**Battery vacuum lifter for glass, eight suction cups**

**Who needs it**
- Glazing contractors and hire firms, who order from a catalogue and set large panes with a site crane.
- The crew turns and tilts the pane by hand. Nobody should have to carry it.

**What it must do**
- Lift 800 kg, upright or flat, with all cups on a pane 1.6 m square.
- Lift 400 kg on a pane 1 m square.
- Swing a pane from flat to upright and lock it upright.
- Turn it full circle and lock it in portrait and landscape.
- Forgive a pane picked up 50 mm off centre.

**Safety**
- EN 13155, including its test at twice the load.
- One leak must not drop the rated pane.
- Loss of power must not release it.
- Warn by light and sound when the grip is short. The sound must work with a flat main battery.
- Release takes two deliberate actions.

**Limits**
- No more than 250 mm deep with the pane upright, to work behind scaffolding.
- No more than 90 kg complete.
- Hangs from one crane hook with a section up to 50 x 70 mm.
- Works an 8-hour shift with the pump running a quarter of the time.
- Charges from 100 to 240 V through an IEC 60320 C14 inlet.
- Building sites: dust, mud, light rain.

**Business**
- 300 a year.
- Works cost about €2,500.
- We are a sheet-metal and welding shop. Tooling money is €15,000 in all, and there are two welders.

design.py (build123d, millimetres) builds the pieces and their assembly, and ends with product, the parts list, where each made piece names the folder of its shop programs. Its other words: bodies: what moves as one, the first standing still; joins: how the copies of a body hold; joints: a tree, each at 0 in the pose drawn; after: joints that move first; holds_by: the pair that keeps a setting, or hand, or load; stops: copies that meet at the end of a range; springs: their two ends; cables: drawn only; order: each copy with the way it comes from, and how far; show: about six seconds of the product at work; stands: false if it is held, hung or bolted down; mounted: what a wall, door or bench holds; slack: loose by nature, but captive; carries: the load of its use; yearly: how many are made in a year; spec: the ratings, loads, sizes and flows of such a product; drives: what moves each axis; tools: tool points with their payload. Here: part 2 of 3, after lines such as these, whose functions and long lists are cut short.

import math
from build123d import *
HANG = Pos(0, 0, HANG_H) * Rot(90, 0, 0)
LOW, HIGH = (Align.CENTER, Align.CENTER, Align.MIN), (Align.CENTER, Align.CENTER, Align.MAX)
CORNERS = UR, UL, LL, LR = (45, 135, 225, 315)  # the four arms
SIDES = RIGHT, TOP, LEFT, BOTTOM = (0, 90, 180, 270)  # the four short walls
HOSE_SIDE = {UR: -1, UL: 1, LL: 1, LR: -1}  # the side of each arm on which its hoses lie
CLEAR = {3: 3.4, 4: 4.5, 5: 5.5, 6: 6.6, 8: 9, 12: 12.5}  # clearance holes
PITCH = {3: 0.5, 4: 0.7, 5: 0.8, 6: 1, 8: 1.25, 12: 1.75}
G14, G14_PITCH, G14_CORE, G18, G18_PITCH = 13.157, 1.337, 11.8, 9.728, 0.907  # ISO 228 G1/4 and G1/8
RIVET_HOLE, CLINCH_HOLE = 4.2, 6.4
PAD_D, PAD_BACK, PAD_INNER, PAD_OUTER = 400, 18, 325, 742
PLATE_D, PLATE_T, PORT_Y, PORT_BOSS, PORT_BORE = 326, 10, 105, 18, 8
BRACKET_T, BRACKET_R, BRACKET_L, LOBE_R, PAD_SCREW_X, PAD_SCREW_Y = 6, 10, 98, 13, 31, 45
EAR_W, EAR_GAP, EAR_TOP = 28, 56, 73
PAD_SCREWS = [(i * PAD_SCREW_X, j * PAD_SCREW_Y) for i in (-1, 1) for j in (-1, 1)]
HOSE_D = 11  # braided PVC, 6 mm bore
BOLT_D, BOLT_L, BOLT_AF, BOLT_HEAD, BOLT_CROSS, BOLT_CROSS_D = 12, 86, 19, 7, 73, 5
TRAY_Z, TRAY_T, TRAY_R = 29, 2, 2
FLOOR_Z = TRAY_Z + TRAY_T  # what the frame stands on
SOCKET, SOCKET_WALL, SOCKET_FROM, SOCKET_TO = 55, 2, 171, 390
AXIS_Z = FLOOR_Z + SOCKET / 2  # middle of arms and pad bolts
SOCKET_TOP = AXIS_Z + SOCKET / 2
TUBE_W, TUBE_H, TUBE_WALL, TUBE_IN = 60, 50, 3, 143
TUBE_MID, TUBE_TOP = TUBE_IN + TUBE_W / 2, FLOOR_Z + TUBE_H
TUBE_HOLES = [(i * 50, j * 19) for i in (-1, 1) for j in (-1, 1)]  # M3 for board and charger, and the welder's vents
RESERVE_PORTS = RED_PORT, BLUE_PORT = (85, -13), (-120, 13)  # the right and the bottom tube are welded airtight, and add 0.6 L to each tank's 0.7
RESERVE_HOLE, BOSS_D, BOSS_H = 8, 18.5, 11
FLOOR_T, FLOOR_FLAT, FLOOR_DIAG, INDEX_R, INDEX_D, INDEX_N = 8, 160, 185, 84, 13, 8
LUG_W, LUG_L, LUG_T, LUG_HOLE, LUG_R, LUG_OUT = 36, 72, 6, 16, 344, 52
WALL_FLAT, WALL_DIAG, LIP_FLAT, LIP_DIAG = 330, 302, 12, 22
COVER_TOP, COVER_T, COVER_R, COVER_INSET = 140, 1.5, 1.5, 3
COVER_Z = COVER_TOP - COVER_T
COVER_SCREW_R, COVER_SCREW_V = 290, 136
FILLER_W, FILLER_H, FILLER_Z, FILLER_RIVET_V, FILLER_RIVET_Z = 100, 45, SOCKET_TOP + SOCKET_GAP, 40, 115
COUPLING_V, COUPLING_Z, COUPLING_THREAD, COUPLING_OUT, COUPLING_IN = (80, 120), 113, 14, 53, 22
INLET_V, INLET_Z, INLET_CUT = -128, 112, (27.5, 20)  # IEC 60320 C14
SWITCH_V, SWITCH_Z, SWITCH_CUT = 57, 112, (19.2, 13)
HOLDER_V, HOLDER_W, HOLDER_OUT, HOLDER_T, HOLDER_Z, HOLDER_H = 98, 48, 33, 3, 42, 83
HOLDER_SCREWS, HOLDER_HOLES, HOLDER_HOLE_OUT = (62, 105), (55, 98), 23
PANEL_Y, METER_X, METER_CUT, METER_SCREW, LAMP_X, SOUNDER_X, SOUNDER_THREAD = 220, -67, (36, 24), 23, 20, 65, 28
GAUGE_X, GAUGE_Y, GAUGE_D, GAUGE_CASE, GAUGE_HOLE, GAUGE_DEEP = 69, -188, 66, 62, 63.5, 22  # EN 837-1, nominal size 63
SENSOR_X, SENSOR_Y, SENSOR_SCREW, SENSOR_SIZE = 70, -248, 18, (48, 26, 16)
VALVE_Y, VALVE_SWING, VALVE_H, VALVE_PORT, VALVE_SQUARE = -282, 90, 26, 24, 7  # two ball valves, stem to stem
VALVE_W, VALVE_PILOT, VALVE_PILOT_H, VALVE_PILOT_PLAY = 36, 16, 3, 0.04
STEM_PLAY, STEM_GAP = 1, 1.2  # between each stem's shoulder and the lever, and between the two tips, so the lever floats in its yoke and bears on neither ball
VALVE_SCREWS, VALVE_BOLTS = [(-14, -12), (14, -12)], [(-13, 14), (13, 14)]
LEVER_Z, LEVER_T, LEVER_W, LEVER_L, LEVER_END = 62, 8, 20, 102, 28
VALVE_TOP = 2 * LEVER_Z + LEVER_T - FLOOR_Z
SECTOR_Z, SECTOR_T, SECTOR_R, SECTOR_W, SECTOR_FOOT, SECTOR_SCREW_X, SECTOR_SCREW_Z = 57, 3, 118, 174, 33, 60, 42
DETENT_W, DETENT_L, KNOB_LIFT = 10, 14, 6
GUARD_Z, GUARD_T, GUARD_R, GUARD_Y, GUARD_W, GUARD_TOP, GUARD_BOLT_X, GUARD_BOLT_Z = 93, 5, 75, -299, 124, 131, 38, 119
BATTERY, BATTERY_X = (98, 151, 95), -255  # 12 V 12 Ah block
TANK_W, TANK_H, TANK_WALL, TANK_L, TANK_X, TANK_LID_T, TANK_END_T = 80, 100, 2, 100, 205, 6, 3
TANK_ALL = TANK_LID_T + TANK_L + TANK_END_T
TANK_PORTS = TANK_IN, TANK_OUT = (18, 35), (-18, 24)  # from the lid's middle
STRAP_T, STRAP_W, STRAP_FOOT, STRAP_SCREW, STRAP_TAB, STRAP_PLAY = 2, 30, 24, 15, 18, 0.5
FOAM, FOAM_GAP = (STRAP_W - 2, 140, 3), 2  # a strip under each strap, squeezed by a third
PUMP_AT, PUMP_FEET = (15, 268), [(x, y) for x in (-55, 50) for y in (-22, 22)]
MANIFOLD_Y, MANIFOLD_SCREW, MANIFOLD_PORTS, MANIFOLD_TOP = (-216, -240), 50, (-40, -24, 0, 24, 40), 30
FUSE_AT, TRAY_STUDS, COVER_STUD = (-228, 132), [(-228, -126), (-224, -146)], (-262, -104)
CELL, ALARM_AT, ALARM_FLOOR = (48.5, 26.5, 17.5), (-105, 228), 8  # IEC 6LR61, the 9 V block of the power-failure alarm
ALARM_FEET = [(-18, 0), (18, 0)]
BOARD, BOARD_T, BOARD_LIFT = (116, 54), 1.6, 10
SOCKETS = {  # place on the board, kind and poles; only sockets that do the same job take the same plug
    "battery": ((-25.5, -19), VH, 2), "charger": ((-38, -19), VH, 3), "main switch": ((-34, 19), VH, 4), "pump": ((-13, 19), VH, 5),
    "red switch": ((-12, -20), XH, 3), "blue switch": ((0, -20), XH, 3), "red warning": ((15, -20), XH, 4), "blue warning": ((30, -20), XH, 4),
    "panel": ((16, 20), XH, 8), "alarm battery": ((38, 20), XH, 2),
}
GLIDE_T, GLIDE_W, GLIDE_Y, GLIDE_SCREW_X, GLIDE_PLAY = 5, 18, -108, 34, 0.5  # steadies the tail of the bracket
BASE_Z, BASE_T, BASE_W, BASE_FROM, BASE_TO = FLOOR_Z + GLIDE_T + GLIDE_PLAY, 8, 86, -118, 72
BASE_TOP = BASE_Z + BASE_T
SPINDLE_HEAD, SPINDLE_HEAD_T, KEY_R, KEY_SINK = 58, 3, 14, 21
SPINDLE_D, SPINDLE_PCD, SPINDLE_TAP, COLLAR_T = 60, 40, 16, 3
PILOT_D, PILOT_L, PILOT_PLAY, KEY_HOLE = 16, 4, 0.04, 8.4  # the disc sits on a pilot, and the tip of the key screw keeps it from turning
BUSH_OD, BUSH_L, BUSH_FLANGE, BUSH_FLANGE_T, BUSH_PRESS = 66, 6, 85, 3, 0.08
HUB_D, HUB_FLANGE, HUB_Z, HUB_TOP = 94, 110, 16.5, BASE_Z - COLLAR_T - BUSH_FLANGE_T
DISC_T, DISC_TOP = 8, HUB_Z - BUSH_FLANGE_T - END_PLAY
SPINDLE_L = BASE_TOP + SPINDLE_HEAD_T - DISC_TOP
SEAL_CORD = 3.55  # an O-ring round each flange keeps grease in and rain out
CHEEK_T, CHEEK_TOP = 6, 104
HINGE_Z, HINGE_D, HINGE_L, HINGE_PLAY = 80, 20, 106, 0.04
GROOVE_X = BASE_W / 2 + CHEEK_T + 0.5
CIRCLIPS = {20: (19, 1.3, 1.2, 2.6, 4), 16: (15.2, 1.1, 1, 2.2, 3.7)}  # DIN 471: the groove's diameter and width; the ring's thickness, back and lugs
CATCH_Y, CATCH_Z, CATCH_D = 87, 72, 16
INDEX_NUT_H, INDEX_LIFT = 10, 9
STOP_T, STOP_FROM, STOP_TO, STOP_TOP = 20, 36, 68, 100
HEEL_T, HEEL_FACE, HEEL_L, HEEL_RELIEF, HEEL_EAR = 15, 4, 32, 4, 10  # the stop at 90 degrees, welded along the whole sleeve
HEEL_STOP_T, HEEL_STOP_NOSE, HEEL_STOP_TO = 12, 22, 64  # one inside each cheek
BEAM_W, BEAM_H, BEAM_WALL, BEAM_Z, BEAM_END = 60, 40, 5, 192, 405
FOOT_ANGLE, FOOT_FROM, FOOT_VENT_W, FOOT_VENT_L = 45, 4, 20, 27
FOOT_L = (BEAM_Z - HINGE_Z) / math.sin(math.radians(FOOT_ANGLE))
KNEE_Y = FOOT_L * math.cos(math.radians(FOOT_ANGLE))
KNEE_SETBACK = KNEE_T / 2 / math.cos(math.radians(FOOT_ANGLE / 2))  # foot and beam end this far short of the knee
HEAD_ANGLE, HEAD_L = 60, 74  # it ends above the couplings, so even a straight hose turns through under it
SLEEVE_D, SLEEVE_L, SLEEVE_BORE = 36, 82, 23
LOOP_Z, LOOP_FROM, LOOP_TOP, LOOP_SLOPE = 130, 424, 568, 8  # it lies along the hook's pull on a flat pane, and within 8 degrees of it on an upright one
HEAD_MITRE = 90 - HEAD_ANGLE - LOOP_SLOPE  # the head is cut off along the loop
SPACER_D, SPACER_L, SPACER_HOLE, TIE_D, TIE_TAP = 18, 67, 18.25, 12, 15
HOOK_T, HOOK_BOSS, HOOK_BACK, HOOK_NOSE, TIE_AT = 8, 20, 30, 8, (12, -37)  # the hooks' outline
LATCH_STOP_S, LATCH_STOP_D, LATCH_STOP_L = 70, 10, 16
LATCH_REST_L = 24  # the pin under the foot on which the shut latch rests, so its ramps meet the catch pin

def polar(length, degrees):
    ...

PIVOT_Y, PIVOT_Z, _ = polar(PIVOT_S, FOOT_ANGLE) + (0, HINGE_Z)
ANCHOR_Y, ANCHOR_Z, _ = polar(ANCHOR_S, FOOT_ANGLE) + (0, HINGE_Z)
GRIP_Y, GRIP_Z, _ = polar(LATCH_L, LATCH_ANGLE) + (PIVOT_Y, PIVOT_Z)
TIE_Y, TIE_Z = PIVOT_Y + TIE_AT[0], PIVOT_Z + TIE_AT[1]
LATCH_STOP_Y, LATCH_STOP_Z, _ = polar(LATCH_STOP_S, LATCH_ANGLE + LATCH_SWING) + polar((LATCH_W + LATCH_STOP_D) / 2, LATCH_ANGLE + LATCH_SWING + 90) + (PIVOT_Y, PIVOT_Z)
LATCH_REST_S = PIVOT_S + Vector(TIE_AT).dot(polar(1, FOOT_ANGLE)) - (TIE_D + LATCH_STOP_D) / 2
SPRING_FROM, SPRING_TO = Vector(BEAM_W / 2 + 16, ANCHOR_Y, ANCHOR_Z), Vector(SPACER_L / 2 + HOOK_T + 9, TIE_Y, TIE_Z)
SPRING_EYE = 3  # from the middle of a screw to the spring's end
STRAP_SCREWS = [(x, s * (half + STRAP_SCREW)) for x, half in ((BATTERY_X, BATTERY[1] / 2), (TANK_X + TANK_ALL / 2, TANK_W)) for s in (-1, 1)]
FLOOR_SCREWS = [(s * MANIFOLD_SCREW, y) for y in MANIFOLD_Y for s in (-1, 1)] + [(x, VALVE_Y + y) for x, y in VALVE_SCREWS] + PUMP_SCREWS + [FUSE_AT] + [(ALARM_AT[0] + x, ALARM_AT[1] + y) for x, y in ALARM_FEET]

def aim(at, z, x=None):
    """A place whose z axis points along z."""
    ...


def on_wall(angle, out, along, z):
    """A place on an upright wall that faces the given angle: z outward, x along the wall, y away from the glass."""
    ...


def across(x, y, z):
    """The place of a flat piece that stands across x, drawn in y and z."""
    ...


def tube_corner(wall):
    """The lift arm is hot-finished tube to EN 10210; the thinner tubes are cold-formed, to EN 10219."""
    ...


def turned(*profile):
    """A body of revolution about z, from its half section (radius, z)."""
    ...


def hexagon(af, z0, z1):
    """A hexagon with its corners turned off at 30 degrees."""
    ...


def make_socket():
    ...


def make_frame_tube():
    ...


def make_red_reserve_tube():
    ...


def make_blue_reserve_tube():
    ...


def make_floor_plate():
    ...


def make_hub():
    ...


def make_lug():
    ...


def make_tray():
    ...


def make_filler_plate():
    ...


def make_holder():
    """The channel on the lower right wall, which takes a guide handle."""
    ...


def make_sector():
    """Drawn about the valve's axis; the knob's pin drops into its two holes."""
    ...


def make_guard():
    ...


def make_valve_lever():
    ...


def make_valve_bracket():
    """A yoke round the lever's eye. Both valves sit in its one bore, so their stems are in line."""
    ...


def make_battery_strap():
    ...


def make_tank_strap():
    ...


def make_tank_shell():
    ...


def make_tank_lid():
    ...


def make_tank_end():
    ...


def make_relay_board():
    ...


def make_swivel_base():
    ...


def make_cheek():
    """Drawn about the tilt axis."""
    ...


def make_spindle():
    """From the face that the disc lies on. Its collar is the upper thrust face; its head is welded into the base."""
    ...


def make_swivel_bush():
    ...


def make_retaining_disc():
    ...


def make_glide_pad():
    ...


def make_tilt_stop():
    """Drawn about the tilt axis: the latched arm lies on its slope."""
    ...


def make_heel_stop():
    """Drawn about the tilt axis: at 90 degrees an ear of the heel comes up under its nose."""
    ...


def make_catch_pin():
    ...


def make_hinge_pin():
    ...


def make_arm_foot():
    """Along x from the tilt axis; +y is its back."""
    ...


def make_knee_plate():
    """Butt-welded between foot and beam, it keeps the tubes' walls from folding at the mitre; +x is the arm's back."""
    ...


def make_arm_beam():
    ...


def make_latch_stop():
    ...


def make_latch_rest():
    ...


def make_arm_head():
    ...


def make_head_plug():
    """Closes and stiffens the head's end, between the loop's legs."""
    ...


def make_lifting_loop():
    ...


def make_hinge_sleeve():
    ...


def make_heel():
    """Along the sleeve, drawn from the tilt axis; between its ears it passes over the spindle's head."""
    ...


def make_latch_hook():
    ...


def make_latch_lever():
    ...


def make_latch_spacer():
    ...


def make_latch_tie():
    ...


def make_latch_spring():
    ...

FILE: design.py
# ---------------------------------------------------------------- standard parts

SCREW_HEADS = {  # diameter or width across flats, height, key
    "ISO4762": {5: (8.5, 5, 4), 6: (10, 6, 5), 8: (13, 8, 6)},
    "ISO7380": {4: (7.6, 2.2, 2.5), 5: (9.5, 2.75, 3)},
    "ISO7045": {3: (5.6, 2.4, 3), 4: (8, 3.1, 4.3), 5: (9.5, 3.7, 4.7)},
    "ISO10642": {4: (8.96, 2.48, 2.5), 8: (17.92, 4.96, 5)},
    "ISO4017": {6: (10, 4, 0), 8: (13, 5.3, 0), 12: (18, 7.5, 0)},
}
NUTS = {3: (5.5, 2.4, 4), 4: (7, 3.2, 5), 5: (8, 4.7, 6), 6: (10, 5.2, 7), 8: (13, 6.8, 9.2), 12: (18, 10.8, 14.4)}  # across flats, height, height with insert


def make_screw(standard, d, long):
    (head, high, key), r, tip = SCREW_HEADS[standard][d], d / 2, min(0.12 * d, 0.6)
    top = 0 if standard == "ISO10642" else high
    with BuildPart() as screw:
        add(turned((0, -long), (r - tip, -long), (r, tip - long), (r, 0), (0, 0)))
        if standard == "ISO4017":
            add(hexagon(head, 0, high))
        elif standard == "ISO10642":
            Cone(r, head / 2, high, align=HIGH)
        else:
            Cylinder(head / 2, high, align=LOW)
            fillet(screw.edges().group_by(Axis.Z)[-1], {"ISO4762": 0.1, "ISO7380": 0.85, "ISO7045": 0.58}[standard] * high)
        if key:
            with BuildSketch(Plane.XY.offset(top)):
                if standard == "ISO7045":
                    Rectangle(key, key / 5)
                    Rectangle(key / 5, key)
                else:
                    RegularPolygon(key / 2, 6, major_radius=False)
            extrude(amount=-0.55 * high, mode=Mode.SUBTRACT)
    return screw.part


def make_nut(d, insert=False):
    af, high, over = NUTS[d]
    with BuildPart() as nut:
        add(hexagon(af, 0, high))
        if insert:
            add(turned((0, high), (0.47 * af, high), (0.4 * af, over), (0, over)))
        Hole(d / 2)
    return nut.part


def make_washer(bore, outside, t):
    with BuildPart() as washer:
        Cylinder(outside / 2, t, align=LOW)
        Hole(bore / 2)
    return washer.part


def make_thin_nut(d, af, high):
    with BuildPart() as nut:
        add(hexagon(af, 0, high))
        Hole(d / 2)
    return nut.part


def make_clinch_nut():
    return turned((2.5, -0.9), (CLINCH_HOLE / 2, -0.9), (CLINCH_HOLE / 2, 0), (4.35, 0), (4.35, 2), (2.5, 2))


def make_blind_rivet(grip):
    return turned((1.2, -grip - 4), (2.2, -grip - 4), (2.9, -grip - 1.6), (2.7, -grip - 0.3), (2, -grip), (2, 0), (4.2, 0), (4.2, 0.6), (2.7, 1.4), (1.2, 1.7))


def make_standoff():
    with BuildPart() as standoff:
        Cylinder(0.59 * 5.5, BOARD_LIFT, align=LOW)
        chamfer(standoff.edges().filter_by(GeomType.CIRCLE), 0.08 * 5.5)
        with BuildSketch():
            RegularPolygon(5.5 / 2, 6, major_radius=False, rotation=30)
        extrude(amount=BOARD_LIFT, mode=Mode.INTERSECT)
        with Locations((0, 0, BOARD_LIFT)):
            Cylinder(3 / 2, 6, align=HIGH, mode=Mode.SUBTRACT)
        Cylinder(3 / 2 - 0.65 * PITCH[3], 0.75, align=HIGH)  # undercut
        with Locations((0, 0, -0.75)):
            Cylinder(3 / 2, 6 - 0.75, align=HIGH)
        chamfer(standoff.edges().group_by(Axis.Z)[0], 0.6 * PITCH[3])
    return standoff.part


def make_weld_stud():
    return turned((0, 0), (2.75, 0), (2.75, 1), (1.8, 1), (1.8, 2), (2, 2), (2, 9.6), (1.6, 10), (0, 10))


def make_foam_strip():
    with BuildPart() as strip:
        Box(*FOAM, align=HIGH)
    return strip.part


def make_circlip(d):
    groove, _, t, back, lug = CIRCLIPS[d]
    inner = groove / 2
    with BuildPart() as ring:
        with BuildSketch():
            with Locations((0, 0.2 * back)):
                Circle(inner + 0.8 * back)
            with Locations((0, -inner)):
                Rectangle(2.9 * lug, 2 * lug)
            Circle(inner + lug, mode=Mode.INTERSECT)
            Circle(inner, mode=Mode.SUBTRACT)
            with Locations((0, -inner)):
                Rectangle(0.9 * lug, 3 * lug, mode=Mode.SUBTRACT)
            with Locations((0, -inner - 0.3 * lug)), GridLocations(1.9 * lug, 0, 2, 1):
                Circle(lug / 4, mode=Mode.SUBTRACT)
        extrude(amount=t)
    return ring.part


def make_swivel_seal():
    with BuildPart() as ring:
        Torus((BUSH_FLANGE + SEAL_CORD) / 2, SEAL_CORD / 2)
    return ring.part


def make_grease_nipple():
    """Flush, with a funnel for the gun's point."""
    with BuildPart() as nipple:
        add(turned((0, -5.5), (2.5, -5.5), (3, -5), (3, 0), (0, 0)))
        add(hexagon(7, 0, 3))
        with Locations((0, 0, 3)):
            CounterSinkHole(1, 2.5, counter_sink_angle=120)
    return nipple.part


def make_hinge_bush():
    r, bore = SLEEVE_BORE / 2, HINGE_D / 2
    return turned((bore, -20), (r - 0.2, -20), (r, -19.4), (r, 0), (15, 0), (15, 1.5), (bore + 1, 1.5), (bore, 0.5))


def make_tube_plug(w, h, wall, head):
    with BuildPart() as plug:
        with BuildSketch():
            RectangleRounded(w, h, tube_corner(wall))
        extrude(amount=head)
        fillet(plug.edges().group_by(Axis.Z)[-1], 0.4 * head)
        with BuildSketch():
            RectangleRounded(w - 2 * wall - 2.4, h - 2 * wall - 2.4, wall)
        extrude(amount=-17)
        with BuildSketch(*[Plane.XY.offset(z) for z in (-5, -10, -15)]):  # ribs, as the tube bends them back
            RectangleRounded(w - 2 * wall + 0.06, h - 2 * wall + 0.06, tube_corner(wall) - wall + 0.03)
        extrude(amount=1)
        Box(w - 2 * wall - 6, h - 2 * wall - 6, 17, align=HIGH, mode=Mode.SUBTRACT)
    return plug.part


LINCH_D, LINCH_L, LINCH_HEAD, LINCH_TALL, LINCH_RING, LINCH_WIRE = 4.5, 40, 8.5, 8, 43, 1.6


def make_linch_pin():
    r = LINCH_D / 2
    with BuildPart() as pin:
        add(turned((0, -LINCH_L), (r / 2, -LINCH_L), (r, 3 - LINCH_L), (r, 0), (LINCH_HEAD / 2, 0), (LINCH_HEAD / 2, LINCH_TALL), (0, LINCH_TALL)))
        fillet(pin.edges().group_by(Axis.Z)[-1], 2)
        with Locations(aim((0, 0, LINCH_TALL / 2), (1, 0, 0))):
            Hole(LINCH_WIRE / 2 + 0.15)
    return pin.part


def make_linch_ring():
    r, out = (LINCH_RING - LINCH_WIRE) / 2, (LINCH_HEAD + LINCH_WIRE) / 2
    down = math.sqrt(r * r - out * out)
    lean = math.degrees(math.asin((LINCH_D + LINCH_WIRE + 0.1) / 2 / (down + r)))  # closed, the ring rests on the pin's side
    with BuildPart() as flat:
        with BuildLine(Plane.XZ) as path:  # the two ends are bent straight into the head
            Line((0.5, 0), (out, 0))
            ThreePointArc((out, 0), (0, -down - r), (-out, 0))
            Line((-out, 0), (-0.5, 0))
            fillet([v for v in path.vertices() if abs(v.X) > 1], 1.5 * LINCH_WIRE)
        with BuildSketch(Plane((0.5, 0, 0), z_dir=(1, 0, 0))):
            Circle(LINCH_WIRE / 2)
        sweep(path=path.wires()[0])
    with BuildPart() as ring:
        with Locations(Pos(0, 0, LINCH_TALL / 2) * Rot(lean, 0, 0)):
            add(flat.part)
    return ring.part


# ---------------------------------------------------------------- bought units: locks and grips


def make_index_body():
    """Cam-action index bolt, from the top of its weld nut."""
    with BuildPart() as body:
        add(turned((0, -17), (10, -17), (10, 0), (11, 0), (11, 3), (10, 4), (10, 20), (9, 21), (9, 32), (0, 32)))
        Hole(6)
        Cylinder(8, INDEX_LIFT + 3.1, align=LOW, mode=Mode.SUBTRACT)  # room for the pin's collar
    return body.part


def make_index_pin():
    tip = FLOOR_Z - FLOOR_T + 0.5 - BASE_TOP - INDEX_NUT_H
    with BuildPart() as pin:
        add(turned((0, tip), (5, tip), (5.97, tip + 1.5), (5.97, 0), (7.9, 0), (7.9, 3), (5.97, 3), (5.97, 32), (9, 32), (9, 44), (7, 47), (5, 47), (5, 49), (0, 49)))
        with Locations(aim((0, 0, 39), (-1, 0, 0))):
            Cylinder(4, 16, align=LOW)
            add(turned((0, 15), (5.5, 15), (5.5, 48), (3.5, 51), (0, 51)))
    return pin.part


def make_knob_body():
    """Index plunger, from the top of the valve lever."""
    with BuildPart() as body:
        add(turned((0, -LEVER_T), (8, -LEVER_T), (8, 6), (7, 6), (7, 31), (0, 31)))
        add(hexagon(22, 0, 6))
        Hole(4)
        Cylinder(5.5, KNOB_LIFT + 3.1, align=LOW, mode=Mode.SUBTRACT)  # room for the pin's collar
    return body.part


def make_knob():
    tip = SECTOR_Z - 1 - LEVER_Z - LEVER_T
    with BuildPart() as knob:
        with BuildSketch(Plane.XY.offset(36)) as star:
            Circle(19.5)
            with PolarLocations(24, 7):
                Circle(7.5, mode=Mode.SUBTRACT)
            fillet(star.vertices(), 2.5)
        extrude(amount=11)
        fillet(knob.edges().group_by(Axis.Z)[-1], 1.5)
        add(turned((0, tip), (3.2, tip), (3.97, tip + 1), (3.97, 0), (5.4, 0), (5.4, 3), (3.97, 3), (3.97, 31), (8, 31), (12, 36), (7, 36), (7, 48), (0, 48)))
    return knob.part


def make_grip():
    with BuildPart() as grip:
        add(turned((0, -HOOK_T), (4, -HOOK_T), (4, 0), (9.5, 0), (11.5, 22), (11.5, 52), (0, 52)))
        fillet(grip.edges().group_by(Axis.Z)[-1], 2.5)
    return grip.part


# ---------------------------------------------------------------- bought units: vacuum

BARB_HEX, BARB_L = 6, 18


def barbs(z):
    """The tail for a hose of 6 mm bore."""
    return [p for k in range(3) for p in ((3.5, z + 6 + 4 * k), (3, z + 10 + 4 * k))]


def make_hose_barb():
    with BuildPart() as barb:
        add(turned((0, -8), (G14 / 2 - 0.8, -8), (G14 / 2, -7), (G14 / 2, 0), (3, 0), (3, BARB_HEX + 6), *barbs(BARB_HEX), (0, BARB_HEX + BARB_L)))
        add(hexagon(17, 0, BARB_HEX))
        Hole(2.25)
    return barb.part


def make_hose_clip():
    with BuildPart() as clip:
        Cylinder(HOSE_D / 2 + 0.7, 9)
        with Locations((HOSE_D / 2 + 2, 0, 0)):
            Box(5, 11, 8)
        with Locations(aim((HOSE_D / 2 + 2.5, 0, 0), (0, 1, 0))):
            Cylinder(2.2, 17)
            add(hexagon(7, 7, 11))
        Hole(HOSE_D / 2)
    return clip.part


def make_coupling():
    """Self-closing socket of nominal bore 5, from the wall's outer face."""
    r = COUPLING_THREAD / 2
    with BuildPart() as coupling:
        add(turned((0, -COUPLING_IN), (6, -COUPLING_IN), (6, -12), (r, -12), (r, 26), (8.5, 27), (8.5, 31), (7.8, 31), (7.8, 37), (8.5, 37), (8.5, 41), (7, 43), (0, 43)))
        add(hexagon(17, 0, 15))
        add(hexagon(17, 15.5, 24))
        Hole(2.5)
        with Locations((0, 0, 43)):
            Hole(4, 14)
        with Locations((0, 0, -COUPLING_IN)):
            Hole(4.1, 14)
    return coupling.part


def make_coupling_plug():
    with BuildPart() as plug:
        add(turned((0, 29), (4, 29), (4, 43), (5.5, 43), (5.5, COUPLING_OUT), (3, COUPLING_OUT), (3, COUPLING_OUT + 6), *barbs(COUPLING_OUT), (0, COUPLING_OUT + BARB_L)))
        Hole(2.25)
    return plug.part


def push_in(d, z0, z1):
    """The outside of a push-in end with its release collar."""
    return turned((0, z0), (d / 2 + 2.9, z0), (d / 2 + 2.9, z1 - 2.5), (d / 2 + 1, z1 - 2.5), (d / 2 + 1, z1 - 1.4), (d / 2 + 2, z1 - 1.4), (d / 2 + 2, z1), (0, z1))


ELBOW_H, CHECK_H, ELBOW_REACH, FILTER_L, STUD_L = 15.5, 31, 23.5, 52, 6
FORK_H, FORK_X, FORK_Z = 42, 7.5, 18
FORK_TANK, FORK_SWITCH = (FORK_X, 0, FORK_H), (-FORK_X, 0, FORK_H)


def make_fork_fitting():
    """Y fitting: one branch for the tank, the other for its vacuum switch."""
    with BuildPart() as fitting:
        Cylinder(G14 / 2, STUD_L, align=HIGH)
        add(hexagon(16, 0, 5.5))
        Cylinder(7, FORK_Z, align=LOW)
        with BuildSketch(Plane.XY.offset(FORK_Z - 6)):
            SlotCenterToCenter(2 * FORK_X, 15)
        extrude(amount=12)
        for d, at in ((8, FORK_TANK), (6, FORK_SWITCH)):
            with Locations(at):
                add(push_in(d, FORK_Z - FORK_H, 0))
                Hole(d / 2 - 1, FORK_H - FORK_Z)
                Hole(d / 2 + 0.1, 16)
        with BuildSketch(Plane.XY.offset(FORK_Z - 3)):
            SlotCenterToCenter(2 * FORK_X, 7)
        extrude(amount=6, mode=Mode.SUBTRACT)
        with Locations((0, 0, FORK_Z)):
            Hole(3, FORK_Z + STUD_L)
    return fitting.part


def make_elbow(high):
    """Swivel elbow, its tube along +x; the tall one holds a non-return valve."""
    with BuildPart() as elbow:
        Cylinder(G14 / 2, STUD_L, align=HIGH)
        add(hexagon(16, 0, high - 10))
        Cylinder(7.4, high + 7.4, align=LOW)
        with Locations(aim((0, 0, high), (1, 0, 0))):
            add(push_in(8, 0, ELBOW_REACH))
            Cylinder(2.8, ELBOW_REACH, align=LOW, mode=Mode.SUBTRACT)
        with Locations(aim((ELBOW_REACH, 0, high), (1, 0, 0))):
            Hole(4.1, 16)
        with Locations((0, 0, -STUD_L)):
            Cylinder(3, high + STUD_L + 3, align=LOW, mode=Mode.SUBTRACT)
    return elbow.part


def make_reserve_tee():
    """Swivel branch tee, its two tubes along x."""
    with BuildPart() as tee:
        add(make_elbow(ELBOW_H))
        mirror(about=Plane.YZ)
        with Locations(aim((0, 0, ELBOW_H), (1, 0, 0))):
            Hole(2.8)
    return tee.part


def make_filter():
    with BuildPart() as unit:
        add(turned((0, -STUD_L), (G14 / 2, -STUD_L), (G14 / 2, 0), (7, 0), (7, 5), (12, 5), (12, 12), (11, 12), (11, 34), (8, 37), (0, 37)))
        add(hexagon(16, 0, 5))
        add(push_in(8, 36, FILTER_L))
        Hole(3)
        with Locations((0, 0, 22)):
            Cylinder(9, 22, mode=Mode.SUBTRACT)  # the bowl that traps water
        with Locations((0, 0, FILTER_L)):
            Hole(4.1, 14)
    return unit.part


def make_vent():
    with BuildPart() as vent:
        Cylinder(G14 / 2, STUD_L, align=HIGH)
        add(hexagon(16, 0, 4))
        Hole(3)
    return vent.part


VALVE_WAYS = ((-1, 0, 0), (1, 0, 0), (0, 1, 0))  # pads, tank, open air


def ball_and_stem(r, stem, top):
    mid = VALVE_H / 2
    with BuildPart() as ball:
        with BuildSketch(Plane.XZ):
            with Locations((0, mid)):
                Circle(r)
                Rectangle(2 * r, 2 * r - 1, align=(Align.MIN, Align.CENTER), mode=Mode.INTERSECT)
                Rectangle(stem, top - mid, align=(Align.MIN, Align.MIN))
        revolve(axis=Axis.Z)
    return ball.part


def make_valve_body():
    ports = [aim(Vector(way) * VALVE_PORT + (0, 0, VALVE_H / 2), way) for way in VALVE_WAYS]
    with BuildPart() as body:
        Box(VALVE_W, VALVE_W, VALVE_H, align=LOW)
        fillet(body.edges().filter_by(Axis.Z), 1.5)
        Cylinder((VALVE_PILOT - VALVE_PILOT_PLAY) / 2, VALVE_H + VALVE_PILOT_H, align=LOW)
        chamfer(body.edges().group_by(Axis.Z)[-1], 0.5)
        with Locations(*ports):
            Cylinder(10, 11, align=HIGH)
        add(ball_and_stem(9.05, 4.55, VALVE_H + VALVE_PILOT_H), mode=Mode.SUBTRACT)
        with Locations(*ports):
            Hole(3.5, VALVE_PORT - 5)
            Hole(G14 / 2, 8)
        with Locations(*VALVE_SCREWS):
            Hole(4 / 2, 8)
        with Locations(*VALVE_BOLTS):
            Hole(CLEAR[4] / 2)
    return body.part


def make_valve_ball():
    """T-bored, drawn at release: the pads are open to the air and the tank is shut."""
    shoulder = LEVER_Z - FLOOR_Z - STEM_PLAY
    with BuildPart() as ball:
        add(ball_and_stem(9, 4.5, shoulder))
        with Locations((0, 0, shoulder)):
            Box(VALVE_SQUARE, VALVE_SQUARE, STEM_PLAY + (LEVER_T - STEM_GAP) / 2, rotation=(0, 0, 45), align=LOW)
        with Locations(aim((0, 0, VALVE_H / 2), (0, 1, 0))):
            Hole(3.2)
        with Locations(aim((0, 0, VALVE_H / 2), (-1, 0, 0))):
            Cylinder(3, 10, align=LOW, mode=Mode.SUBTRACT)
    return ball.part


MANIFOLD_IN, MANIFOLD_END, MANIFOLD_Z = (-66, 0, 15), (MANIFOLD_SCREW + 6, 0, 15), 22


def make_manifold():
    with BuildPart() as manifold:
        Box(2 * MANIFOLD_END[0], 20, MANIFOLD_Z, align=LOW)
        fillet(manifold.edges().filter_by(Axis.Z), 3)
        with Locations(aim(MANIFOLD_IN, (-1, 0, 0))):
            add(push_in(8, -12, 0))
            Hole(3)
            Hole(4.1, 14)
        with Locations(aim(MANIFOLD_END, (1, 0, 0))):
            Hole(G18 / 2, 8)
        for x in MANIFOLD_PORTS:
            d = 8 if x else 6
            with Locations((x, 0, MANIFOLD_TOP)):
                add(push_in(d, MANIFOLD_Z - MANIFOLD_TOP, 0))
                Hole(d / 2 + 0.1, 10)
                Hole(2, MANIFOLD_TOP - MANIFOLD_IN[2])
        with GridLocations(2 * MANIFOLD_SCREW, 0, 2, 1):
            Hole(4 / 2, 8)
    return manifold.part


WARNING_L = 46


def make_warning_switch():
    """Screws into the end of a manifold, on the pads' side of filter and valve."""
    with BuildPart() as switch:
        add(turned((0, -STUD_L), (G18 / 2, -STUD_L), (G18 / 2, 0), (7, 0), (7, 6), (10, 6), (10, WARNING_L - 8), (8, WARNING_L - 6), (4, WARNING_L - 6), (4, WARNING_L), (0, WARNING_L)))
        add(hexagon(17, 0, 6))
        Hole(1.5, 8)
    return switch.part


PUMP_PORTS = [(96, s * 7.5, 70) for s in (-1, 1)]
PUMP_LEADS, PUMP_STROKE = (-76, 0, 39), 5


def make_pump():
    """Diaphragm pump on rubber feet: motor, crankcase, head, and a Y for the two circuits."""
    with BuildPart() as pump:
        with Locations(*PUMP_FEET):
            Cylinder(7.5, 10, align=LOW)
        with BuildSketch(Plane.XY.offset(10)):
            with Locations((-2.5, 0)):
                RectangleRounded(121, 60, 8)
        extrude(amount=2)
        with Locations((32, 0, 12)):
            Box(54, 54, 50, align=LOW)
        with BuildSketch(Plane.XY.offset(62)):
            with Locations((32, 0)):
                RectangleRounded(60, 60, 7)
        extrude(amount=16)
        with Locations((32, 0, 78)):
            with GridLocations(46, 46, 2, 2):
                Cylinder(3.5, 2, align=LOW)
            with GridLocations(0, 6, 1, 6):
                Box(36, 2, 2, align=LOW)
        with Locations(aim(PUMP_LEADS, (1, 0, 0))):
            add(turned((0, 0), (9, 0), (9, 4), (24, 4), (26, 6), (26, 82), (0, 82)))
        with Locations((72, 0, 70)):
            Box(20, 28, 14)
        with Locations(*[aim(p, (1, 0, 0)) for p in PUMP_PORTS]):
            add(push_in(8, -14, 0))
            Hole(4.1, 14)
        with Locations(aim((-10, 0, 72), (-1, 0, 0))):
            Cylinder(4.5, 12, align=HIGH)  # exhaust silencer
            Hole(2, 10)
        with Locations(*PUMP_FEET):
            Hole(4 / 2, 8)
        with Locations(aim(PUMP_LEADS, (1, 0, 0))):
            add(turned((0, 0), (3, 0), (3, 11.9), (21, 11.9), (21, 72.1), (3, 72.1), (3, 87), (16, 87), (16, 108), (0, 108)), mode=Mode.SUBTRACT)
    return pump.part


def make_pump_rotor():
    """Armature and shaft, with the eccentric that works the diaphragm."""
    with BuildPart() as rotor:
        add(turned((0, 2), (2.98, 2), (2.98, 12), (8, 12), (8, 24), (20.5, 28), (20.5, 68), (6, 72), (2.98, 72), (2.98, 105), (0, 105)))
        with Locations((PUMP_STROKE / 2, 0, 92)):
            Cylinder(11, 10, align=LOW)
    return rotor.part


GAUGE_PORT = (0, -16, -GAUGE_DEEP - 7)


def make_gauge_case():
    r = GAUGE_CASE / 2
    with BuildPart() as case:
        add(turned((0, -GAUGE_DEEP), (r, -GAUGE_DEEP), (r, 0), (GAUGE_D / 2, 0), (GAUGE_D / 2, 1.5), (r, 4), (r - 2, 4), (r - 2, -4), (0, -4)))
        with Locations((0, 0, -GAUGE_DEEP)):
            Box(14, 12, 14, align=HIGH)
        with Locations(aim(GAUGE_PORT, (0, -1, 0))):
            add(push_in(6, -11, 0))
            Hole(3.1, 12)
    return case.part


def make_gauge_dial():
    with BuildPart() as dial:
        with Locations((0, 0, -4)):
            Cylinder(GAUGE_CASE / 2 - 2, 2, align=LOW)
        with Locations((0, 0, -2)), PolarLocations(22, 11, -45, 297):
            Box(5, 0.9, 0.8, mode=Mode.SUBTRACT)
        Cylinder(1, 4, align=HIGH)  # the arbor
    return dial.part


def make_gauge_pointer():
    with BuildPart() as pointer:
        with BuildSketch(Plane(Pos(0, 0, -2) * Rot(0, 0, -45))):
            Polygon((-10, -2.5), (-4, -1), (23, -0.4), (23, 0.4), (-4, 1), (-10, 2.5), align=None)
            Circle(3.5)
            Circle(1, mode=Mode.SUBTRACT)
        extrude(amount=1.5)
    return pointer.part


def make_gauge_window():
    with BuildPart() as window:
        with Locations((0, 0, 1)):
            Cylinder(GAUGE_CASE / 2 - 2, 2, align=LOW)
    return window.part


SENSOR_PORT, SENSOR_LEAD = (0, -SENSOR_SIZE[1] / 2 - 8, -8), (0, SENSOR_SIZE[1] / 2 + 4, -8)


def make_vacuum_switch():
    with BuildPart() as switch:
        Box(*SENSOR_SIZE, align=HIGH)
        fillet(switch.edges().filter_by(Axis.Z), 3)
        with Locations(aim(SENSOR_PORT, (0, -1, 0))):
            add(push_in(6, -8, 0))
            Hole(3.1, 12)
        with Locations(aim(SENSOR_LEAD, (0, 1, 0))):
            Cylinder(4, 4, align=HIGH)
        with GridLocations(2 * SENSOR_SCREW, 0, 2, 1):
            Hole(4 / 2, 9)
    return switch.part


# ---------------------------------------------------------------- bought units: electrics

BATTERY_TABS = PLUS_TAB, MINUS_TAB = [(s * 25, 66, BATTERY[2] + 4) for s in (-1, 1)]


def make_battery():
    with BuildPart() as battery:
        Box(*BATTERY, align=LOW)
        fillet(battery.edges().filter_by(Axis.Z), 3)
        chamfer(battery.edges().group_by(Axis.Z)[-1], 1)
        for x, y, z in BATTERY_TABS:
            with Locations((x, y - 12, BATTERY[2])):
                Box(8, 6, 4.4, align=LOW)
            with Locations((x, y - 5, z)):
                Box(6.3, 10, 0.8)
    return battery.part


ALARM_WALL, ALARM_H, ALARM_LEADS = 2, 20, (CELL[0] / 2 + 5, 0, 15)
ALARM_CLIP_W, ALARM_BARB = 12, 0.8


def make_alarm_battery():
    with BuildPart() as block:
        Box(*CELL, align=LOW)
        fillet(block.edges().filter_by(Axis.X), 0.5)
    return block.part


def make_alarm_holder():
    """An open tray with the contacts in one end; a clip in each side snaps over the block."""
    side, top = CELL[1] / 2, ALARM_FLOOR + CELL[2]
    with BuildPart() as holder:
        Box(2 * ALARM_LEADS[0], CELL[1] + 2 * ALARM_WALL, ALARM_H, align=LOW)
        fillet(holder.edges().filter_by(Axis.Z), 2)
        with Locations((0, 0, ALARM_FLOOR)):
            Box(*CELL, align=LOW, mode=Mode.SUBTRACT)
            Box(ALARM_CLIP_W + 2, 2 * CELL[1], ALARM_H, align=LOW, mode=Mode.SUBTRACT)
        with BuildSketch(Plane.YZ):
            Polygon((side, ALARM_FLOOR), (side + ALARM_WALL, ALARM_FLOOR), (side + ALARM_WALL, top + 3), (side + ALARM_BARB, top + 3), (side - ALARM_BARB, top), (side, top), align=None)
            mirror(about=Plane.YZ)
        extrude(amount=ALARM_CLIP_W / 2, both=True)
        with Locations(*ALARM_FEET):
            Hole(4 / 2, 7)
    return holder.part


CHARGER = (84, 50, 30)


def make_charger():
    with BuildPart() as charger:
        with BuildSketch():
            RectangleRounded(112, CHARGER[1], 4)
            with Locations(*TUBE_HOLES):
                Circle(CLEAR[3] / 2, mode=Mode.SUBTRACT)
        extrude(amount=2)
        Box(*CHARGER, align=LOW)
        chamfer(charger.edges().group_by(Axis.Z)[-1], 2)
        with Locations(aim((0, 0, 18), (1, 0, 0))):
            Cylinder(5, CHARGER[0] + 12)  # the two cord grips
    return charger.part


def make_fuse_holder():
    with BuildPart() as holder:
        Box(32, 16, 22, align=LOW)
        fillet(holder.edges().filter_by(Axis.Z), 2)
        with Locations((0, 0, 22)):
            Box(19, 5, 8, align=LOW)  # the blade fuse
            with GridLocations(26, 0, 2, 1):
                Box(0.8, 6.3, 8, align=LOW)
        Hole(4 / 2, 8)
    return holder.part


def make_plug(name):
    """The part of a crimp housing that stands out of its socket"""
    _, (pitch, wide, low, high), poles = SOCKETS[name]
    with BuildPart() as plug:
        with BuildSketch(Plane.XY.offset(low)):
            RectangleRounded(poles * pitch + 2, wide, 0.5)
            SlotOverall(poles * pitch + 0.4, wide - 1.6, mode=Mode.SUBTRACT)
            with Locations((0, wide / 2)):
                Rectangle(pitch, 1.6)  # the key
        extrude(amount=high - low)
    return plug.part


def make_ring_terminal():
    with BuildPart() as terminal:
        with BuildSketch():
            Circle(4)
            Rectangle(9, 4, align=(Align.MIN, Align.CENTER))
            Circle(4.3 / 2, mode=Mode.SUBTRACT)
        extrude(amount=0.8)
        with Locations(aim((8, 0, 2.5), (1, 0, 0))):
            Cylinder(2.5, 10, align=LOW)
    return terminal.part


def snap_body(cut, deep):
    """What a snap-in panel part has behind the wall: its body and two catches."""
    with BuildPart() as body:
        Box(cut[0] - 0.3, cut[1] - 0.3, deep, align=HIGH)
        with BuildSketch(Plane.XZ):
            end = cut[0] / 2 - 0.2
            Polygon((end, -TRAY_T - 0.1), (end + 0.8, -TRAY_T - 0.1), (end, -TRAY_T - 7), align=None)
            mirror(about=Plane.YZ)
        extrude(amount=3, both=True)
    return body.part


def make_mains_inlet():
    pins = ((-7, -2), (7, -2), (0, 2))
    with BuildPart() as inlet:
        with BuildSketch():
            RectangleRounded(31, 24, 2)
        extrude(amount=3)
        add(snap_body(INLET_CUT, 16))
        with BuildSketch(Plane.XY.offset(3)):
            Polygon((-12.3, -8.3), (12.3, -8.3), (12.3, 3.3), (7.3, 8.3), (-7.3, 8.3), (-12.3, 3.3), align=None)
        extrude(amount=-16.5, mode=Mode.SUBTRACT)
        with Locations(*[(x, y, -14) for x, y in pins]):
            Box(2, 4, 15, align=LOW)
            Box(0.8, 6.3, 10, align=HIGH)
    return inlet.part


def make_main_switch():
    with BuildPart() as switch:
        with BuildSketch():
            RectangleRounded(21, 15, 1)
        extrude(amount=2)
        add(snap_body(SWITCH_CUT, 12.5))
        with BuildSketch(Plane.XZ):
            Polygon((-8, 2), (8, 2), (7.5, 5), (0, 2.6), align=None)  # the rocker
        extrude(amount=5.5, both=True)
        with Locations((0, 0, -12.5)), GridLocations(7, 0, 2, 1):
            Box(0.8, 4.8, 7.5, align=HIGH)
    return switch.part


METER_T, METER_DEEP, LAMP_DEEP, SOUNDER_DEEP = 3, 22, 24, 20


def make_battery_meter():
    with BuildPart() as meter:
        with BuildSketch() as bezel:
            Polygon((-29, 0), (-19, -16), (19, -16), (29, 0), (19, 16), (-19, 16), align=None)
            fillet(bezel.vertices(), 3)
            with GridLocations(2 * METER_SCREW, 0, 2, 1):
                Circle(CLEAR[3] / 2, mode=Mode.SUBTRACT)
        extrude(amount=METER_T)
        Box(METER_CUT[0] - 0.5, METER_CUT[1] - 0.5, METER_DEEP, align=HIGH)
        with Locations((0, 0, METER_T)):
            Box(34, 22, 1.5, align=LOW)
        with Locations((0, -1, METER_T + 1.5)), GridLocations(2.6, 0, 10, 1):
            Box(1.8, 6, 1.6, mode=Mode.SUBTRACT)  # the ten bars
    return meter.part


def make_lamp_bezel():
    return turned((0, -LAMP_DEEP), (6, -LAMP_DEEP), (6, 0), (7, 0), (7, 1.3), (6.3, 2), (4, 2), (4, -2), (0, -2))


def make_lamp_lens():
    with BuildPart() as lens:
        add(turned((0, -2), (4, -2), (4, 3.5), (0, 3.5)))
        fillet(lens.edges().group_by(Axis.Z)[-1], 1.4)
    return lens.part


def make_sounder():
    r = SOUNDER_THREAD / 2
    with BuildPart() as sounder:
        add(turned((0, -SOUNDER_DEEP), (r, -SOUNDER_DEEP), (r, 0), (17.5, 0), (17.5, 4), (15, 5), (14, 9), (0, 9)))
        with Locations((0, 0, 9)):
            Hole(2, 5)
            with PolarLocations(8, 3, 90):
                Box(2, 8, 6, mode=Mode.SUBTRACT)
    return sounder.part


# ---------------------------------------------------------------- places

BOTH, FLIP = (-1, 1), Rot(180, 0, 0)
PAD_SPOTS = [(a, r) for a in CORNERS for r in (PAD_INNER, PAD_OUTER)]
PADS = [Rot(0, 0, a) * Pos(r, 0) * Rot(0, 0, 90 - 90 * HOSE_SIDE[a]) for a, r in PAD_SPOTS]
BOLT_SIDES = [pad * Rot(0, 0, 180 * (spot == (LR, PAD_INNER))) for pad, spot in zip(PADS, PAD_SPOTS)]  # the holder is in the way of one bolt
BOLTS = [side * aim((0, -EAR_GAP / 2 - BRACKET_T, AXIS_Z), (0, -1, 0), (1, 0, 0)) for side in BOLT_SIDES]
LINCH_PINS = [side * Pos(0, BOLT_CROSS - EAR_GAP / 2 - BRACKET_T, AXIS_Z + BOLT_D / 2) for side in BOLT_SIDES]

PAD_WASHERS = [pad * Pos(x, y, PAD_BACK + BRACKET_T) for pad in PADS for x, y in PAD_SCREWS]
BARBS = [pad * Pos(0, PORT_Y, PAD_BACK) for pad in PADS]
COUPLING_SPOTS = [(a, HOSE_SIDE[a] * v) for a in CORNERS for v in COUPLING_V]
COUPLINGS = [on_wall(a, WALL_DIAG, v, COUPLING_Z) for a, v in COUPLING_SPOTS]
CLIP_UP = 11  # from a barb's shoulder to the middle of its clip
LUGS = [Rot(0, 0, a) * Pos(LUG_R, s * LUG_OUT, SOCKET_TOP) * Rot(0, 0, -90 * s) for a, s in ((UR, 1), (UL, -1))]
TUBE_TOPS = {a: Rot(0, 0, a - 90) * Pos(0, TUBE_MID, TUBE_TOP) for a in SIDES}
BOSSES = [TUBE_TOPS[a] * Pos(*at) for a, at in zip((RIGHT, BOTTOM), RESERVE_PORTS)]
TEES = [boss * Pos(0, 0, BOSS_H) * Rot(0, 0, turn) for boss, turn in zip(BOSSES, (0, 60))]
ARM_TIPS = [Rot(0, 0, a) * Pos(PAD_OUTER, 0, AXIS_Z) for a in CORNERS]
COVER_SCREWS = [Rot(0, 0, a) * Pos(COVER_SCREW_R, s * COVER_SCREW_V) for a in CORNERS for s in BOTH]
GAUGES = [Pos(s * GAUGE_X, GAUGE_Y, COVER_TOP) for s in BOTH]
SENSORS = [Pos(s * SENSOR_X, SENSOR_Y, COVER_Z) * Rot(0, 0, -45 * s) for s in BOTH]
LAMPS = [Pos(s * LAMP_X, PANEL_Y, COVER_TOP) for s in BOTH]
METER_AT, SOUNDER_AT = Pos(METER_X, PANEL_Y, COVER_TOP), Pos(SOUNDER_X, PANEL_Y, COVER_TOP)
INLET_AT, SWITCH_AT = on_wall(LL, WALL_DIAG, INLET_V, INLET_Z), on_wall(TOP, WALL_FLAT, SWITCH_V, SWITCH_Z)
VALVES = [Pos(0, VALVE_Y, FLOOR_Z), Pos(0, VALVE_Y, VALVE_TOP) * Rot(0, 180, 0)]
FILTERS, VALVE_FEEDS, VENTS = ([aim(Vector(way) * VALVE_PORT + (0, VALVE_Y, z), way, Vector(way).rotate(Axis.Z, 90)) for z in (FLOOR_Z + VALVE_H / 2, VALVE_TOP - VALVE_H / 2)] for way in VALVE_WAYS)
LEVER_AT = Pos(0, VALVE_Y, LEVER_Z) * Rot(0, 0, BOTTOM - VALVE_SWING / 2)
KNOB_AT = LEVER_AT * Pos(LEVER_L, 0, LEVER_T)
MANIFOLDS = [Pos(0, y, FLOOR_Z) for y in MANIFOLD_Y]
WARNINGS = [manifold * aim(MANIFOLD_END, (1, 0, 0), (0, 0, 1)) for manifold in MANIFOLDS]
TANKS = [Pos(TANK_X, s * TANK_W / 2, FLOOR_Z + TANK_H / 2) for s in (1, -1)]
CHECK_VALVES = [tank * aim((0, *TANK_IN), (-1, 0, 0), (0, 1, dip)) for tank, dip in zip(TANKS, (0, -0.3))]
TANK_ELBOWS = [tank * aim((0, *TANK_OUT), (-1, 0, 0), (0, -1, dip)) for tank, dip in zip(TANKS, (-0.45, 0))]
PUMP, BATTERY_AT, FUSE, ALARM = Pos(*PUMP_AT, FLOOR_Z), Pos(BATTERY_X, 0, FLOOR_Z), Pos(*FUSE_AT, FLOOR_Z), Pos(*ALARM_AT, FLOOR_Z)
PUMP_AXIS = PUMP * aim(PUMP_LEADS, (1, 0, 0), (0, 0, 1))
STUDS = [*[Pos(*at, FLOOR_Z) * Rot(0, 0, 170) for at in TRAY_STUDS], Pos(*COVER_STUD, COVER_Z) * FLIP]
EARTHS = [stud * Pos(0, 0, 1) for stud in STUDS]  # the terminals lie on the studs' flanges
TANK_STRAP_AT = Pos(TANK_X + TANK_ALL / 2, 0, FLOOR_Z)
BOARD_AT = TUBE_TOPS[TOP] * Pos(0, 0, BOARD_LIFT)
PLUGS = {name: BOARD_AT * Pos(x, y, BOARD_T) for name, ((x, y), *_) in SOCKETS.items()}
INDEX_AT = Pos(0, -INDEX_R, BASE_TOP + INDEX_NUT_H)
HINGE_ENDS, CATCH_ENDS = ([aim((0, y, z), (s, 0, 0), (0, 1, 0)) for s in BOTH] for y, z in ((0, HINGE_Z), (CATCH_Y, CATCH_Z)))
FOOT_AT = across(0, 0, HINGE_Z) * Rot(0, 0, FOOT_ANGLE)
HEAD_AT = across(0, BEAM_END, BEAM_Z) * Rot(0, 0, -HEAD_ANGLE)
HOOK_X = SPACER_L / 2 + HOOK_T  # the outer faces of the latch


def hung(piece, *places):
    """Copies of a piece, from the lifter's frame to the hook."""
    return [HANG * place * piece for place in places]


def moved(places, x=0, y=0, z=0, turn=0):
    return [place * Pos(x, y, z) * Rot(0, 0, turn) for place in places]


if __name__ == "__main__":
    assembly = Compound(children=[
        *hung(make_lifting_loop(), Pos(0, LOOP_FROM, LOOP_Z) * Rot(LOOP_SLOPE, 0, 0)),  # Lifting loop
        *hung(make_arm_head(), HEAD_AT),  # Arm head
        *hung(make_head_plug(), HEAD_AT * aim((HEAD_L, 0, 0), polar(1, -HEAD_MITRE), polar(1, 90 - HEAD_MITRE))),  # Head plug
        *hung(make_arm_beam(), across(0, KNEE_Y, BEAM_Z)),  # Arm beam
        *hung(make_knee_plate(), FOOT_AT * aim((FOOT_L - KNEE_SETBACK, 0, 0), polar(1, -FOOT_ANGLE / 2), polar(1, 90 - FOOT_ANGLE / 2))),  # Knee plate
        *hung(make_arm_foot(), FOOT_AT),  # Arm foot
        *hung(make_hinge_sleeve(), across(0, 0, HINGE_Z)),  # Hinge sleeve
        *hung(make_heel(), aim((0, HEEL_FACE - HEEL_T, HINGE_Z), (0, 1, 0), (1, 0, 0))),  # Heel
        *hung(make_hinge_bush(), *moved(HINGE_ENDS, z=SLEEVE_L / 2)),  # Hinge bush
        *hung(make_latch_stop(), across(BEAM_W / 2 - BEAM_WALL + LATCH_STOP_L / 2, LATCH_STOP_Y, LATCH_STOP_Z)),  # Latch stop
        *hung(make_latch_rest(), FOOT_AT * aim((LATCH_REST_S, BEAM_WALL - (BEAM_H + LATCH_REST_L) / 2, 0), (0, -1, 0))),  # Latch rest
        *hung(make_screw("ISO4762", 5, 25), across(BEAM_W / 2 + 19, ANCHOR_Y, ANCHOR_Z)),  # Anchor screw
        *hung(make_nut(5), across(BEAM_W / 2, ANCHOR_Y, ANCHOR_Z)),  # Anchor nut
        *hung(make_latch_spring(), aim(SPRING_FROM, SPRING_TO - SPRING_FROM) * Pos(0, 0, SPRING_EYE)),  # Latch spring
        *hung(make_latch_lever(), across(SPACER_L / 2, PIVOT_Y, PIVOT_Z)),  # Latch lever
        *hung(make_latch_hook(), across(-HOOK_X, PIVOT_Y, PIVOT_Z)),  # Latch hook
        *hung(make_latch_spacer(), across(0, PIVOT_Y, PIVOT_Z)),  # Latch spacer
        *hung(make_washer(19, 34, 3), *[aim((s * SPACER_L / 2, PIVOT_Y, PIVOT_Z), (-s, 0, 0)) for s in BOTH]),  # Latch washer
        *hung(make_screw("ISO4017", 12, 100), aim((-HOOK_X, PIVOT_Y, PIVOT_Z), (-1, 0, 0))),  # Latch bolt
        *hung(make_nut(12, True), across(HOOK_X, PIVOT_Y, PIVOT_Z)),  # Latch nut
        *hung(make_latch_tie(), across(0, TIE_Y, TIE_Z)),  # Latch tie
        *hung(make_screw("ISO4762", 6, 20), aim((-HOOK_X, TIE_Y, TIE_Z), (-1, 0, 0))),  # Tie screw
        *hung(make_screw("ISO4017", 6, 35), across(HOOK_X + 14, TIE_Y, TIE_Z)),  # Spring screw
        *hung(make_nut(6), across(HOOK_X, TIE_Y, TIE_Z)),  # Spring nut
        *hung(make_grip(), across(HOOK_X, GRIP_Y, GRIP_Z)),  # Latch grip
        *hung(make_swivel_base(), Pos(0, 0, BASE_Z)),  # Swivel base
        *hung(make_cheek(), across(-BASE_W / 2 - CHEEK_T, 0, HINGE_Z), across(BASE_W / 2, 0, HINGE_Z)),  # Cheek
        *hung(make_spindle(), Pos(0, 0, DISC_TOP)),  # Spindle
        *hung(make_screw("ISO10642", 8, 40), Pos(0, -KEY_R, DISC_TOP + SPINDLE_L - (KEY_SINK - SCREW_HEADS["ISO10642"][8][0]) / 2)),  # Key screw
        *hung(make_grease_nipple(), Pos(0, 0, DISC_TOP - PILOT_L) * FLIP),  # Grease nipple
        *hung(make_tilt_stop(), across(-STOP_T / 2, 0, HINGE_Z)),  # Tilt stop
        *hung(make_heel_stop(), across(-BASE_W / 2, 0, HINGE_Z), across(BASE_W / 2 - HEEL_STOP_T, 0, HINGE_Z)),  # Heel stop
        *hung(make_catch_pin(), across(0, CATCH_Y, CATCH_Z)),  # Catch pin
        *hung(make_hinge_pin(), across(0, 0, HINGE_Z)),  # Hinge pin
        *hung(make_circlip(HINGE_D), *moved(HINGE_ENDS, z=GROOVE_X + 0.05)),  # Circlip
        *hung(make_circlip(CATCH_D), *moved(CATCH_ENDS, z=GROOVE_X + 0.05)),  # Catch circlip
        *hung(make_thin_nut(20, 30, INDEX_NUT_H), Pos(0, -INDEX_R, BASE_TOP)),  # Weld nut
        *hung(make_index_body(), INDEX_AT),  # Index body
        *hung(make_index_pin(), INDEX_AT),  # Index bolt
        *hung(make_glide_pad(), Pos(0, GLIDE_Y, BASE_Z) * FLIP),  # Glide pad
        *hung(make_screw("ISO10642", 4, 20), *[Pos(s * GLIDE_SCREW_X, GLIDE_Y, BASE_Z - GLIDE_T + 0.77) * FLIP for s in BOTH]),  # Glide screw
        *hung(make_nut(4, True), *[Pos(s * GLIDE_SCREW_X, GLIDE_Y, BASE_TOP) for s in BOTH]),  # Glide nut
        *hung(make_retaining_disc(), Pos(0, 0, DISC_TOP) * FLIP),  # Retaining disc
        *hung(make_screw("ISO10642", 8, 20), *[Rot(0, 0, a) * Pos(SPINDLE_PCD / 2, 0, DISC_TOP - DISC_T + 0.04) * FLIP for a in CORNERS]),  # Disc screw
        *hung(make_floor_plate(), Pos(0, 0, FLOOR_Z - FLOOR_T)),  # Floor plate
        *hung(make_hub(), Pos(0, 0, HUB_Z)),  # Hub
        *hung(make_swivel_bush(), Pos(0, 0, HUB_TOP), Pos(0, 0, HUB_Z) * FLIP),  # Swivel bush
        *hung(make_swivel_seal(), Pos(0, 0, HUB_TOP + BUSH_FLANGE_T / 2), Pos(0, 0, (HUB_Z + DISC_TOP) / 2)),  # Swivel seal
        *hung(make_frame_tube(), *moved([TUBE_TOPS[TOP], TUBE_TOPS[LEFT]], z=-TUBE_H / 2)),  # Frame tube
        *hung(make_red_reserve_tube(), TUBE_TOPS[RIGHT] * Pos(0, 0, -TUBE_H / 2)),  # Red reserve tube
        *hung(make_blue_reserve_tube(), TUBE_TOPS[BOTTOM] * Pos(0, 0, -TUBE_H / 2)),  # Blue reserve tube
        *hung(make_washer(G14, BOSS_D, BOSS_H), *BOSSES),  # Port boss
        *hung(make_reserve_tee(), *TEES),  # Reserve tee
        *hung(make_socket(), *[Rot(0, 0, a) * Pos(SOCKET_FROM, 0, AXIS_Z) for a in CORNERS]),  # Socket
        *hung(make_tube_plug(SOCKET, SOCKET, SOCKET_WALL, 5), *[on_wall(a + 180, -SOCKET_FROM, 0, AXIS_Z) for a in CORNERS]),  # Socket plug
        *hung(make_lug(), *LUGS),  # Lug
        *hung(make_tray(), Pos()),  # Tray
        *hung(make_clinch_nut(), *[at * Pos(0, 0, COVER_Z - TRAY_T) * FLIP for at in COVER_SCREWS], *[Pos(x, y, TRAY_Z) * FLIP for x, y in STRAP_SCREWS]),  # Clinch nut
        *hung(make_filler_plate(), *[on_wall(a, WALL_DIAG - 2 * TRAY_T, 0, FILLER_RIVET_Z) for a in CORNERS]),  # Filler plate
        *hung(make_blind_rivet(2 * TRAY_T), *[on_wall(a, WALL_DIAG, s * FILLER_RIVET_V, FILLER_RIVET_Z) for a in CORNERS for s in BOTH]),  # Filler rivet
        *hung(make_holder(), on_wall(LR, WALL_DIAG, HOLDER_V, HOLDER_Z)),  # Holder
        *hung(make_screw("ISO4017", 6, 16), *[on_wall(LR, WALL_DIAG - TRAY_T, HOLDER_V, z) * FLIP for z in HOLDER_SCREWS]),  # Holder bolt
        *hung(make_nut(6, True), *[on_wall(LR, WALL_DIAG + HOLDER_T, HOLDER_V, z) for z in HOLDER_SCREWS]),  # Holder nut
        *hung(make_coupling(), *COUPLINGS),  # Coupling
        *hung(make_coupling_plug(), *COUPLINGS),  # Coupling plug
        *hung(make_thin_nut(COUPLING_THREAD, 17, 4), *moved(COUPLINGS, z=-TRAY_T - 4)),  # Coupling nut
        *hung(make_hose_clip(), *moved(COUPLINGS, z=COUPLING_OUT + CLIP_UP, turn=90)),  # Plug clip
        *hung(make_mains_inlet(), INLET_AT),  # Mains inlet
        *hung(make_main_switch(), SWITCH_AT),  # Main switch
        *hung(make_sector(), Pos(0, VALVE_Y, SECTOR_Z)),  # Sector
        *hung(make_screw("ISO4017", 6, 16), *[on_wall(BOTTOM, WALL_FLAT + SECTOR_T, s * SECTOR_SCREW_X, SECTOR_SCREW_Z) for s in BOTH]),  # Sector bolt
        *hung(make_nut(6, True), *[on_wall(BOTTOM, WALL_FLAT - TRAY_T, s * SECTOR_SCREW_X, SECTOR_SCREW_Z) * FLIP for s in BOTH]),  # Sector nut
        *hung(make_guard(), Pos(0, GUARD_Y, GUARD_Z)),  # Guard
        *hung(make_screw("ISO4017", 8, 20), *[on_wall(BOTTOM, WALL_FLAT + GUARD_T, s * GUARD_BOLT_X, GUARD_BOLT_Z) for s in BOTH]),  # Guard bolt
        *hung(make_nut(8, True), *[on_wall(BOTTOM, WALL_FLAT - TRAY_T, s * GUARD_BOLT_X, GUARD_BOLT_Z) * FLIP for s in BOTH]),  # Guard nut
        *hung(make_valve_bracket(), Pos(0, VALVE_Y, FLOOR_Z + VALVE_H)),  # Valve bracket
        *hung(make_screw("ISO7380", 4, 35), *[Pos(x, VALVE_Y + y) * end for end in (Pos(0, 0, VALVE_TOP), Pos(0, 0, TRAY_Z) * FLIP) for x, y in VALVE_BOLTS]),  # Valve screw
        *hung(make_valve_body(), *VALVES),  # Valve body
        *hung(make_valve_ball(), VALVES[0], VALVES[1] * Rot(0, 0, 180)),  # Valve ball
        *hung(make_valve_lever(), LEVER_AT),  # Valve lever
        *hung(make_knob_body(), KNOB_AT),  # Knob body
        *hung(make_knob(), KNOB_AT),  # Valve knob
        *hung(make_filter(), *FILTERS),  # Filter
        *hung(make_fork_fitting(), *VALVE_FEEDS),  # Valve fitting
        *hung(make_vent(), *VENTS),  # Vent
        *hung(make_manifold(), *MANIFOLDS),  # Manifold
        *hung(make_warning_switch(), *WARNINGS),  # Warning switch
        *hung(make_tank_shell(), *moved(TANKS, x=TANK_LID_T)),  # Tank shell
        *hung(make_tank_lid(), *[tank * across(0, 0, 0) for tank in TANKS]),  # Tank lid
        *hung(make_tank_end(), *[tank * across(TANK_LID_T + TANK_L, 0, 0) for tank in TANKS]),  # Tank end
        *hung(make_elbow(CHECK_H), *CHECK_VALVES),  # Check valve
        *hung(make_elbow(ELBOW_H), *TANK_ELBOWS),  # Tank elbow
        *hung(make_tank_strap(), TANK_STRAP_AT),  # Tank strap
        *hung(make_pump(), PUMP),  # Vacuum pump
        *hung(make_pump_rotor(), PUMP_AXIS),  # Pump rotor
        *hung(make_battery(), BATTERY_AT),  # Battery
        *hung(make_battery_strap(), BATTERY_AT),  # Battery strap
        *hung(make_foam_strip(), BATTERY_AT * Pos(0, 0, BATTERY[2] + FOAM_GAP), TANK_STRAP_AT * Pos(0, 0, TANK_H + FOAM_GAP)),  # Foam strip
        *hung(make_screw("ISO7380", 5, 8), *[Pos(x, y, FLOOR_Z + STRAP_T) for x, y in STRAP_SCREWS]),  # Strap screw
        *hung(make_fuse_holder(), FUSE),  # Fuse holder
        *hung(make_alarm_holder(), ALARM),  # Alarm holder
        *hung(make_alarm_battery(), ALARM * Pos(0, 0, ALARM_FLOOR)),  # Alarm battery
        *hung(make_screw("ISO7380", 4, 8), *[Pos(x, y, TRAY_Z) * FLIP for x, y in FLOOR_SCREWS]),  # Floor screw
        *hung(make_weld_stud(), *STUDS),  # Earth stud
        *hung(make_ring_terminal(), *EARTHS),  # Earth terminal
        *hung(make_washer(4.3, 9, 0.8), *moved(EARTHS, z=0.8)),  # Earth washer
        *hung(make_nut(4, True), *moved(EARTHS, z=1.6)),  # Earth nut
        *hung(make_charger(), TUBE_TOPS[LEFT]),  # Charger
        *hung(make_screw("ISO7045", 3, 6), *[TUBE_TOPS[LEFT] * Pos(x, y, 2) for x, y in TUBE_HOLES]),  # Charger screw
        *hung(make_standoff(), *[TUBE_TOPS[TOP] * Pos(x, y) for x, y in TUBE_HOLES]),  # Standoff
        *hung(make_relay_board(), BOARD_AT),  # Relay board
        *hung(make_screw("ISO7045", 3, 6), *[BOARD_AT * Pos(x, y, BOARD_T) for x, y in TUBE_HOLES]),  # Board screw
        *hung(make_plug("battery"), PLUGS["battery"]),  # Power plug
        *hung(make_plug("charger"), PLUGS["charger"]),  # Charger plug
        *hung(make_plug("main switch"), PLUGS["main switch"]),  # Main plug
        *hung(make_plug("pump"), PLUGS["pump"]),  # Pump plug
        *hung(make_plug("red switch"), PLUGS["red switch"], PLUGS["blue switch"]),  # Switch plug
